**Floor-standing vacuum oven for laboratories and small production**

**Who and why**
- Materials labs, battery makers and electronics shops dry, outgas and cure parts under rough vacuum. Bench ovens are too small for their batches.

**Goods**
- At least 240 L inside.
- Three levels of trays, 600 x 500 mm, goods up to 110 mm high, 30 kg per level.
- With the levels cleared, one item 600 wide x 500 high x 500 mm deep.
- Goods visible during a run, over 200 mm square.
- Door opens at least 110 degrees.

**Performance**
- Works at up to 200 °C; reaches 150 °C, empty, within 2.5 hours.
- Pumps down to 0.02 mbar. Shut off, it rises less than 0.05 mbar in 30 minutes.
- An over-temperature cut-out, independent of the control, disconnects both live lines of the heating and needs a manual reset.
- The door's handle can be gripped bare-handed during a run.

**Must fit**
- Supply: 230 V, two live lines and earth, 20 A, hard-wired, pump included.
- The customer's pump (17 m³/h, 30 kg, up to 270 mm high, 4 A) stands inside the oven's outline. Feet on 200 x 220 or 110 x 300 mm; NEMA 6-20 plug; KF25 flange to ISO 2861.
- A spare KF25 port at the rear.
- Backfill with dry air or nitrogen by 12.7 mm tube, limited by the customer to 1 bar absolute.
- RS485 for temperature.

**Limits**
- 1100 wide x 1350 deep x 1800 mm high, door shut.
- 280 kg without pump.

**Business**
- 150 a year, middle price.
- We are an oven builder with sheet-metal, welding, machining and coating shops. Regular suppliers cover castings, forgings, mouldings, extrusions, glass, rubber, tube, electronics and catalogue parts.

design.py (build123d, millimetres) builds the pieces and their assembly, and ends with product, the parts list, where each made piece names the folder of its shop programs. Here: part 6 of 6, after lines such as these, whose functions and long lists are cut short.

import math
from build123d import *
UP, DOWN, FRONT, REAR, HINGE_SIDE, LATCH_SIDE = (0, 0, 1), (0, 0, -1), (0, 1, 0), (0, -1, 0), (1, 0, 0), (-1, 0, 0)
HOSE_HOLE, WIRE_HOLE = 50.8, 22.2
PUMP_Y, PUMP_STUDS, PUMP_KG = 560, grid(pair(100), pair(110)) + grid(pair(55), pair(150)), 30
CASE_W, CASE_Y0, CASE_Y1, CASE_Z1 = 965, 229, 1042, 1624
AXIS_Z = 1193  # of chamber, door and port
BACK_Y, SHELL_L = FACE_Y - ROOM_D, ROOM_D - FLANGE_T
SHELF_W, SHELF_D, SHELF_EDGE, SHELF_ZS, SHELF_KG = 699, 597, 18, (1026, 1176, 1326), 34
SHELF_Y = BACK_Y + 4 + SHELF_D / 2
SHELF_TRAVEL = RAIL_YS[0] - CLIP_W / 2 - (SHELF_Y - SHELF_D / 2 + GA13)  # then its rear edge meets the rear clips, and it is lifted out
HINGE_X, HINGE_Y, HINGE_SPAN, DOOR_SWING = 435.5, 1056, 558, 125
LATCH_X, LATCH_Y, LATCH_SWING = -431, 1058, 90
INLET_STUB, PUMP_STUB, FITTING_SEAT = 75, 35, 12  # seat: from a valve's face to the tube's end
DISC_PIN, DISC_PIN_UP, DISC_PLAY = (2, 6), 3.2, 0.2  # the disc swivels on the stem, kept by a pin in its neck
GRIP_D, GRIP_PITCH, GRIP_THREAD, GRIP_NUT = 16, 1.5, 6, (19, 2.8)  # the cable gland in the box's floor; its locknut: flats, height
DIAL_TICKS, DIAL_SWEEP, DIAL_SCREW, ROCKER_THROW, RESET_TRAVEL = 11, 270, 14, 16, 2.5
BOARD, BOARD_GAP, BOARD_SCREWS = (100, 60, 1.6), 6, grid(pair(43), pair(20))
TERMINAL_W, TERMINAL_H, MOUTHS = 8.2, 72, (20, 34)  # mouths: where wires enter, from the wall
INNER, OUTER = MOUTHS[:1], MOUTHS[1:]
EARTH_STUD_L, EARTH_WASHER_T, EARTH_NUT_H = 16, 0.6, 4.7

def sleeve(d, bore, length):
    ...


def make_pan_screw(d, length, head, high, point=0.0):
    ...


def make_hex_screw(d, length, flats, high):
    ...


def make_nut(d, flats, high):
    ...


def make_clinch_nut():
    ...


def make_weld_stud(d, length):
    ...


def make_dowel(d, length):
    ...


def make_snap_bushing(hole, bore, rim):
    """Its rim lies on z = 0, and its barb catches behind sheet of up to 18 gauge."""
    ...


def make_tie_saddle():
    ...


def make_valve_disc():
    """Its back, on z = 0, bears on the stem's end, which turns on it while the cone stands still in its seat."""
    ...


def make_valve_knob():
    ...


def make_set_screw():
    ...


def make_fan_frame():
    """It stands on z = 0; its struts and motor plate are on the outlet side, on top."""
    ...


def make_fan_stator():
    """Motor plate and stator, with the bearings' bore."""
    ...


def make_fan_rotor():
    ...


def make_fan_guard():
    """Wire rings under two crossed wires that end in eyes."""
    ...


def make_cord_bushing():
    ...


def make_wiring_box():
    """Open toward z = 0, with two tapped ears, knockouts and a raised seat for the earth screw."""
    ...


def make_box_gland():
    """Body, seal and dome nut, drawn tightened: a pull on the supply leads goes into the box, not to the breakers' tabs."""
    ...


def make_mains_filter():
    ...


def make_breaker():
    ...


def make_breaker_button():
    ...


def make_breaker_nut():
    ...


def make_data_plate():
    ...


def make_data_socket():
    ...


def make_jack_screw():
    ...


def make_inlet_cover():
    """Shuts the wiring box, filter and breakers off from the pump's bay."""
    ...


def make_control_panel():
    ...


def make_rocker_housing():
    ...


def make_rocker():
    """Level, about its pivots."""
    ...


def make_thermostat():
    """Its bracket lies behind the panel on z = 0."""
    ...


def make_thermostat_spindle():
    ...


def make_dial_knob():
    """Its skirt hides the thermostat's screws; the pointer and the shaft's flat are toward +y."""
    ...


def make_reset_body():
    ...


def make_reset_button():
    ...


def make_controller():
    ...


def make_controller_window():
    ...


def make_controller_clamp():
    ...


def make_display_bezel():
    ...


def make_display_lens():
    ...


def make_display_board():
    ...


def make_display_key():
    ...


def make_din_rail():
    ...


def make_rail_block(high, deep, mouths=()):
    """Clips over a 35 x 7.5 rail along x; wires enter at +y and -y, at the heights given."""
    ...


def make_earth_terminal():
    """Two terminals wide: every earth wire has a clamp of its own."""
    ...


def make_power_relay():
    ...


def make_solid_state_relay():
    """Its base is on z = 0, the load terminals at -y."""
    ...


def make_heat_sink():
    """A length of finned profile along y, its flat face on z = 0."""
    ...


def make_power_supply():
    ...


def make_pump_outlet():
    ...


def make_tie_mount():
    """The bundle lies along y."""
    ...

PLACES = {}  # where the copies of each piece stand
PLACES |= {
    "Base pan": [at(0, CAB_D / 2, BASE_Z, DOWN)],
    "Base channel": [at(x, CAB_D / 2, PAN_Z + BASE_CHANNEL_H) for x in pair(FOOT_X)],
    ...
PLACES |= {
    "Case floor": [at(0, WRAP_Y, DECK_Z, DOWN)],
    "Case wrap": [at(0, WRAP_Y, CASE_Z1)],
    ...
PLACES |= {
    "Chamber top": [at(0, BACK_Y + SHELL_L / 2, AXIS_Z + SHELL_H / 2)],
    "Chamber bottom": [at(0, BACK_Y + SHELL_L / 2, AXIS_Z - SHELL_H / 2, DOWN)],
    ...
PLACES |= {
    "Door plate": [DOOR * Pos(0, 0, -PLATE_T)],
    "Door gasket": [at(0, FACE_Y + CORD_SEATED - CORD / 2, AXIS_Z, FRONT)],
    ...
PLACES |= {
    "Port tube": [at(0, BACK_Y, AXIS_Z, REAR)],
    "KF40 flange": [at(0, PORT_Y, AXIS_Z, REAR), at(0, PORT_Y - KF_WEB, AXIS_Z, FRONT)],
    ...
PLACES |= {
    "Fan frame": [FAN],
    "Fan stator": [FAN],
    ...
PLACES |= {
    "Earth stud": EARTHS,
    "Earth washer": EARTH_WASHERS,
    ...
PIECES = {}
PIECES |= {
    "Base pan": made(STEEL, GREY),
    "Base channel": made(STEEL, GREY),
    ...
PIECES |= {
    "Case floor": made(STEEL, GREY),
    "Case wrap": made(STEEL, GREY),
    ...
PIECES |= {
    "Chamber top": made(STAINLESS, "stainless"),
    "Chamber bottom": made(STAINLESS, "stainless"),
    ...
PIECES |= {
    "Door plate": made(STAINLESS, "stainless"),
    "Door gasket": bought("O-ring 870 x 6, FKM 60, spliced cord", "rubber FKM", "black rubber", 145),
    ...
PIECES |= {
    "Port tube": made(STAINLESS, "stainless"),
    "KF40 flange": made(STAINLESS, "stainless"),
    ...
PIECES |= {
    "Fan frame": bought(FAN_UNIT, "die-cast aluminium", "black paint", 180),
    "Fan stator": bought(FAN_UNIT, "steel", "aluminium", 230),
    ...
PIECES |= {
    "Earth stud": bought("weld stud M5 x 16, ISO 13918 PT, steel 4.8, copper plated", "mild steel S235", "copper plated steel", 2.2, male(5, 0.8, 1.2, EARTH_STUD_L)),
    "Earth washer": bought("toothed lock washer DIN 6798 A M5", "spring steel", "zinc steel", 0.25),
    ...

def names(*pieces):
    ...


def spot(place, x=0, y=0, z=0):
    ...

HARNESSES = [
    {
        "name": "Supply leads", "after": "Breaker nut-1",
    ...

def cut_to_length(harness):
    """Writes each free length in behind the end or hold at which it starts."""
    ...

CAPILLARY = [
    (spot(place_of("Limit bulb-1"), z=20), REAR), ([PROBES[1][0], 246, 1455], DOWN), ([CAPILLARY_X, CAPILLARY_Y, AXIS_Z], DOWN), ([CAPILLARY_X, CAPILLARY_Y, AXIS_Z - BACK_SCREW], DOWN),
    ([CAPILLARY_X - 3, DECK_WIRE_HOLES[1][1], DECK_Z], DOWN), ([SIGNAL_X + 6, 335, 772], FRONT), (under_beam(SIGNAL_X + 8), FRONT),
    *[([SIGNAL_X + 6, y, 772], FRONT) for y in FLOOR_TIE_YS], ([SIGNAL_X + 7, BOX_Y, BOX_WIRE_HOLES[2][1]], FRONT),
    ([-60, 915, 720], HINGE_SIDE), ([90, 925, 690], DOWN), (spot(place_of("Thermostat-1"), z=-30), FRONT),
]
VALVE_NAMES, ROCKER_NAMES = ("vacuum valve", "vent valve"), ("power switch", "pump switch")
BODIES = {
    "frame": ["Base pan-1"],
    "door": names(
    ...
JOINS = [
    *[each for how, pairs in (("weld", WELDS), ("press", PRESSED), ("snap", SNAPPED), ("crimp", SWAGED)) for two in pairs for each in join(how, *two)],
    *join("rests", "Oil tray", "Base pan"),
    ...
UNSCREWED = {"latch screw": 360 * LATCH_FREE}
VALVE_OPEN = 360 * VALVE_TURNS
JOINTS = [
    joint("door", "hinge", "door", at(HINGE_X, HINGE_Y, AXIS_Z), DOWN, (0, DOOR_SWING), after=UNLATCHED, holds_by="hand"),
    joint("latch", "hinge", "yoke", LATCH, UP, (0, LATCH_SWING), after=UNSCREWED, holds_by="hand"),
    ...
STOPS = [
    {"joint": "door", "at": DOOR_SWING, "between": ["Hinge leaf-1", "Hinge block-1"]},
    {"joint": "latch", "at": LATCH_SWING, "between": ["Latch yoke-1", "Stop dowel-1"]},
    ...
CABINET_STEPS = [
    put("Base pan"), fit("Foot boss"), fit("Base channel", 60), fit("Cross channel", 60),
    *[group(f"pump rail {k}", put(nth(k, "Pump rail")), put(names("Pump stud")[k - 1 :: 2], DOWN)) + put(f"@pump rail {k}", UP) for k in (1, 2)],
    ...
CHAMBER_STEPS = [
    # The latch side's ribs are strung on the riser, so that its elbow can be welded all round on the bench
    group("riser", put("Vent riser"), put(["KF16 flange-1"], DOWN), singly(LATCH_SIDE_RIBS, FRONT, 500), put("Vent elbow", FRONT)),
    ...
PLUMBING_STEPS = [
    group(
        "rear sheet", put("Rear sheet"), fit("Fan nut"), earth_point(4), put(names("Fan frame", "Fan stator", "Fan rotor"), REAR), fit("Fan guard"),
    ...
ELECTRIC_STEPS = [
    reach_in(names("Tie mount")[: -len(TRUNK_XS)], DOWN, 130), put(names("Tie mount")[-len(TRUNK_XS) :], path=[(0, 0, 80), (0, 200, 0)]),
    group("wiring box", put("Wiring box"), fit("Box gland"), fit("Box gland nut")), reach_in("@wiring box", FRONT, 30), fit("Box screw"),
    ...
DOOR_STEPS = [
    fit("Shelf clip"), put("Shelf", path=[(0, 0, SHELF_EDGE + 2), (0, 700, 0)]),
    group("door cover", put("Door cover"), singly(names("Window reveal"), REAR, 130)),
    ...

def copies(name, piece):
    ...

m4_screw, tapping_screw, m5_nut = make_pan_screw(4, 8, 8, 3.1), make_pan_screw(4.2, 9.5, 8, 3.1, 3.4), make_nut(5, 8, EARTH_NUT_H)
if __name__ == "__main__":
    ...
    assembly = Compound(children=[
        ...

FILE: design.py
        *copies("Valve disc", make_valve_disc()),  # Valve disc
        *copies("Disc pin", make_dowel(*DISC_PIN)),  # Disc pin
        *copies("Valve knob", make_valve_knob()),  # Valve knob
        *copies("Knob set screw", make_set_screw()),  # Knob set screw
        *copies("Fan frame", make_fan_frame()),  # Fan frame
        *copies("Fan stator", make_fan_stator()),  # Fan stator
        *copies("Fan rotor", make_fan_rotor()),  # Fan rotor
        *copies("Fan guard", make_fan_guard()),  # Fan guard
        *copies("Fan nut", make_clinch_nut()),  # Fan nut
        *copies("Fan screw", make_pan_screw(4, 45, 8, 3.1)),  # Fan screw
        *copies("Cord bushing", make_cord_bushing()),  # Cord bushing
        *copies("Wiring box", make_wiring_box()),  # Wiring box
        *copies("Box gland", make_box_gland()),  # Box gland
        *copies("Box gland nut", make_nut(GRIP_D, *GRIP_NUT)),  # Box gland nut
        *copies("Box screw", m4_screw),  # Box screw
        *copies("Mains filter", make_mains_filter()),  # Mains filter
        *copies("Filter screw", m4_screw),  # Filter screw
        *copies("Filter nut", make_nut(4, 7, 3.2)),  # Filter nut
        *copies("Breaker", make_breaker()),  # Breaker
        *copies("Breaker button", make_breaker_button()),  # Breaker button
        *copies("Breaker nut", make_breaker_nut()),  # Breaker nut
        *copies("Data plate", make_data_plate()),  # Data plate
        *copies("Data socket", make_data_socket()),  # Data socket
        *copies("Jack screw", make_jack_screw()),  # Jack screw
        *copies("Data plate screw", tapping_screw),  # Data plate screw
        *copies("Inlet cover", make_inlet_cover()),  # Inlet cover
        *copies("Inlet cover bushing", make_snap_bushing(WIRE_HOLE, 17.5, 24.5)),  # Inlet cover bushing
        *copies("Inlet cover stud", make_weld_stud(5, 12)),  # Inlet cover stud
        *copies("Inlet cover nut", m5_nut),  # Inlet cover nut
        *copies("Control panel", make_control_panel()),  # Control panel
        *copies("Control panel nut", make_clinch_nut()),  # Control panel nut
        *copies("Control panel screw", m4_screw),  # Control panel screw
        *copies("Rocker housing", make_rocker_housing()),  # Rocker housing
        *copies("Rocker", make_rocker()),  # Rocker
        *copies("Thermostat", make_thermostat()),  # Thermostat
        *copies("Thermostat spindle", make_thermostat_spindle()),  # Thermostat spindle
        *copies("Thermostat screw", make_pan_screw(4, 6, 8, 3.1)),  # Thermostat screw
        *copies("Dial knob", make_dial_knob()),  # Dial knob
        *copies("Reset body", make_reset_body()),  # Reset body
        *copies("Reset button", make_reset_button()),  # Reset button
        *copies("Reset nut", make_nut(16, 19, 2.5)),  # Reset nut
        *copies("Controller", make_controller()),  # Controller
        *copies("Controller window", make_controller_window()),  # Controller window
        *copies("Controller clamp", make_controller_clamp()),  # Controller clamp
        *copies("Display bezel", make_display_bezel()),  # Display bezel
        *copies("Display lens", make_display_lens()),  # Display lens
        *copies("Display board", make_display_board()),  # Display board
        *copies("Display key", make_display_key()),  # Display key
        *copies("Board spacer", sleeve(6, 3.2, BOARD_GAP)),  # Board spacer
        *copies("Board screw", make_pan_screw(2.9, 16, 5.5, 2.4, 2.3)),  # Board screw
        *copies("DIN rail", make_din_rail()),  # DIN rail

        *copies("End stop", make_rail_block(46, 32)),  # End stop
        *copies("Earth terminal", make_earth_terminal()),  # Earth terminal
        *copies("Terminal", make_rail_block(TERMINAL_H, 44, MOUTHS)),  # Terminal
        *copies("Fuse terminal", make_rail_block(TERMINAL_H, 54, INNER)),  # Fuse terminal
        *copies("Pump fuse terminal", make_rail_block(TERMINAL_H, 54, INNER)),  # Pump fuse terminal
        *copies("Power relay", make_power_relay()),  # Power relay
        *copies("Power supply", make_power_supply()),  # Power supply
        *copies("Gear screw", tapping_screw),  # Gear screw
        *copies("Heat sink", make_heat_sink()),  # Heat sink
        *copies("Solid state relay", make_solid_state_relay()),  # Solid state relay
        *copies("Relay screw", m4_screw),  # Relay screw
        *copies("Sink screw", m4_screw),  # Sink screw
        *copies("Pump outlet", make_pump_outlet()),  # Pump outlet
        *copies("Outlet screw", tapping_screw),  # Outlet screw
        *copies("Earth stud", make_weld_stud(5, EARTH_STUD_L)),  # Earth stud
        *copies("Earth washer", sleeve(10, 5.3, EARTH_WASHER_T)),  # Earth washer
        *copies("Earth nut", m5_nut),  # Earth nut
        *copies("Earth bolt", make_hex_screw(5, 16, 8, 3.5)),  # Earth bolt
        *copies("Earth bolt nut", m5_nut),  # Earth bolt nut
        *copies("Tie mount", make_tie_mount()),  # Tie mount
        *copies("Floor saddle", make_tie_saddle()),  # Floor saddle
        *copies("Floor saddle screw", tapping_screw),  # Floor saddle screw
    ])
    product = {
        "name": "Floor-standing vacuum oven, 264 L, 230 V",
        "yearly": 150,
        "pieces": {name: piece if "bought" in piece else {"folder": name.lower().replace(" ", "_"), **piece} for name, piece in PIECES.items()},
        "bodies": BODIES,
        "joins": JOINS,
        "joints": JOINTS,
        "stops": STOPS,
        "drives": [{"joint": "fan", "by": ["Fan stator-1", "Fan rotor-1"], "rated": 0.015, "peak": 0.02, "speed": 2700 * 6, "brake": False}],
        "tools": [{"on": shelf, "at": [0, SHELF_Y, z], "payload_kg": SHELF_KG} for shelf, z in zip(names("Shelf"), SHELF_ZS)],
        "carries": [{"on": [shelf], "newtons": round(9.81 * SHELF_KG)} for shelf in names("Shelf")] + [{"on": names("Pump rail"), "newtons": round(9.81 * PUMP_KG)}],
        "order": sum(CABINET_STEPS + CHAMBER_STEPS + ELECTRIC_STEPS + PLUMBING_STEPS + DOOR_STEPS, []),
        "show": [
            {"move": {"vent valve": VALVE_OPEN, **UNSCREWED}, "seconds": 0.7},
            {"move": {"latch": LATCH_SWING}, "seconds": 0.5},
            {"move": {"door": DOOR_SWING}, "seconds": 1.2},
            {"move": {"middle shelf": SHELF_TRAVEL}, "seconds": 0.6},
            {"move": {"middle shelf": 0}, "seconds": 0.6},
            {"move": {"door": 0}, "seconds": 1.2},
            {"move": {"latch": 0}, "seconds": 0.5},
            {"move": {"latch screw": 0, "vent valve": 0}, "seconds": 0.7},
            {"move": {"power switch": ROCKER_THROW, "pump switch": ROCKER_THROW, "limit dial": 245}, "seconds": 0.4},
            {"move": {"vacuum valve": VALVE_OPEN, "fan": 2160}, "seconds": 1.5, "steady": True},
        ],
        "harnesses": [cut_to_length(harness) for harness in HARNESSES],
        # Supply: 230 V 20 A, hard-wired in the wiring box; two 20 A breakers and the filter feed terminals L1 and L2.
        # With the pump it draws 18.3 A at 230 V, and 19.7 A at a tenth more.
        # Heaters, 4 x 875 W at 240 V, 14 A at 230 V: L1, power relay 1, solid state relay, H1; back by H2, power relay 2, L2. Heater loom.
        # Pump outlet, 4 A: L1 and L2 through two 5 A fuses and the pump switch. Pump feed and control loom.
        # Control supply, 230 V 0.3 A: two 2 A fuses and the power switch feed LC and NC, and so the fan (fan cord) and the 24 V supply.
        # Cut-out: LC, limit thermostat, reset button or the holding contact of relay 1, then both coils and the controller.
        # The controller reads the thermocouple, pulses the solid state relay at 12 V and talks RS485 to the data socket.
        # 24 V 0.2 A feeds the display board, which feeds and reads the vacuum gauge.
        # Earth: the stud by the wiring box, then the earth terminal, with one wire each to case floor, chamber, control panel, outlet and 24 V supply.
        # From the case floor a wire goes on to wrap and rear sheet, from the chamber to the fan. The coat is masked at studs, screws, filter and heat sink.
        "cables": [{"d": 3, "finish": "white plastic", "through": [["frame", point, way] for point, way in CAPILLARY]}],
        "spec": {
            "size": [CASE_W, 1189, CASE_Z1],
            "grams": 269000,  # with shelves, without a pump
            "volts": 230,
            "watts": 4200,  # with a pump on the outlet
            "mates": [
                ["KF25 tee flange-1", "KF25 flange", spot(PLACES["KF25 tee flange"][0]), REAR],
                ["KF25 tee flange-4", "KF25 flange", spot(PLACES["KF25 tee flange"][3]), DOWN],
                ["KF40 flange-1", "KF40 flange", spot(PLACES["KF40 flange"][0]), REAR],
                ["KF16 flange-3", "KF16 flange", spot(PLACES["KF16 flange"][2]), FRONT],
                ["Inlet stub-1", "weld end 12.7", spot(PLACES["Inlet stub"][0], z=INLET_STUB), DOWN],
            ],
            "vacuum": names("Chamber top", "Chamber bottom", "Chamber back", "Chamber flange", "Door plate", "Window pane", "Port tube", "Tee run", "Down tube", "Vacuum line"),
            "mbar": 0.013,
            "bake_c": 220,
            "loads": [{"joint": "latch screw", "newton_metres": 10}, *[{"joint": name, "newton_metres": 1.5} for name in VALVE_NAMES]],
            "range_c": [35, 220],
            "hot": {heater: 480 for heater in names("Heater")},  # the sheaths at full power, with the walls at 220 C
            "flows": [
                {"of": "air", "bar": 1, "in": [0, BACK_Y - 10, AXIS_Z], "out": spot(PLACES["KF25 tee flange"][3], z=-6), "open": {"vacuum valve": VALVE_OPEN}, "shut": {"vacuum valve": 0}},
                {
                    "of": "nitrogen", "bar": 1, "in": spot(PLACES["Inlet stub"][0], z=INLET_STUB - 5), "out": spot(PLACES["Vent elbow"][0], z=3),
                    "open": {"vent valve": VALVE_OPEN}, "shut": {"vent valve": 0},
                },
            ],
        },
    }
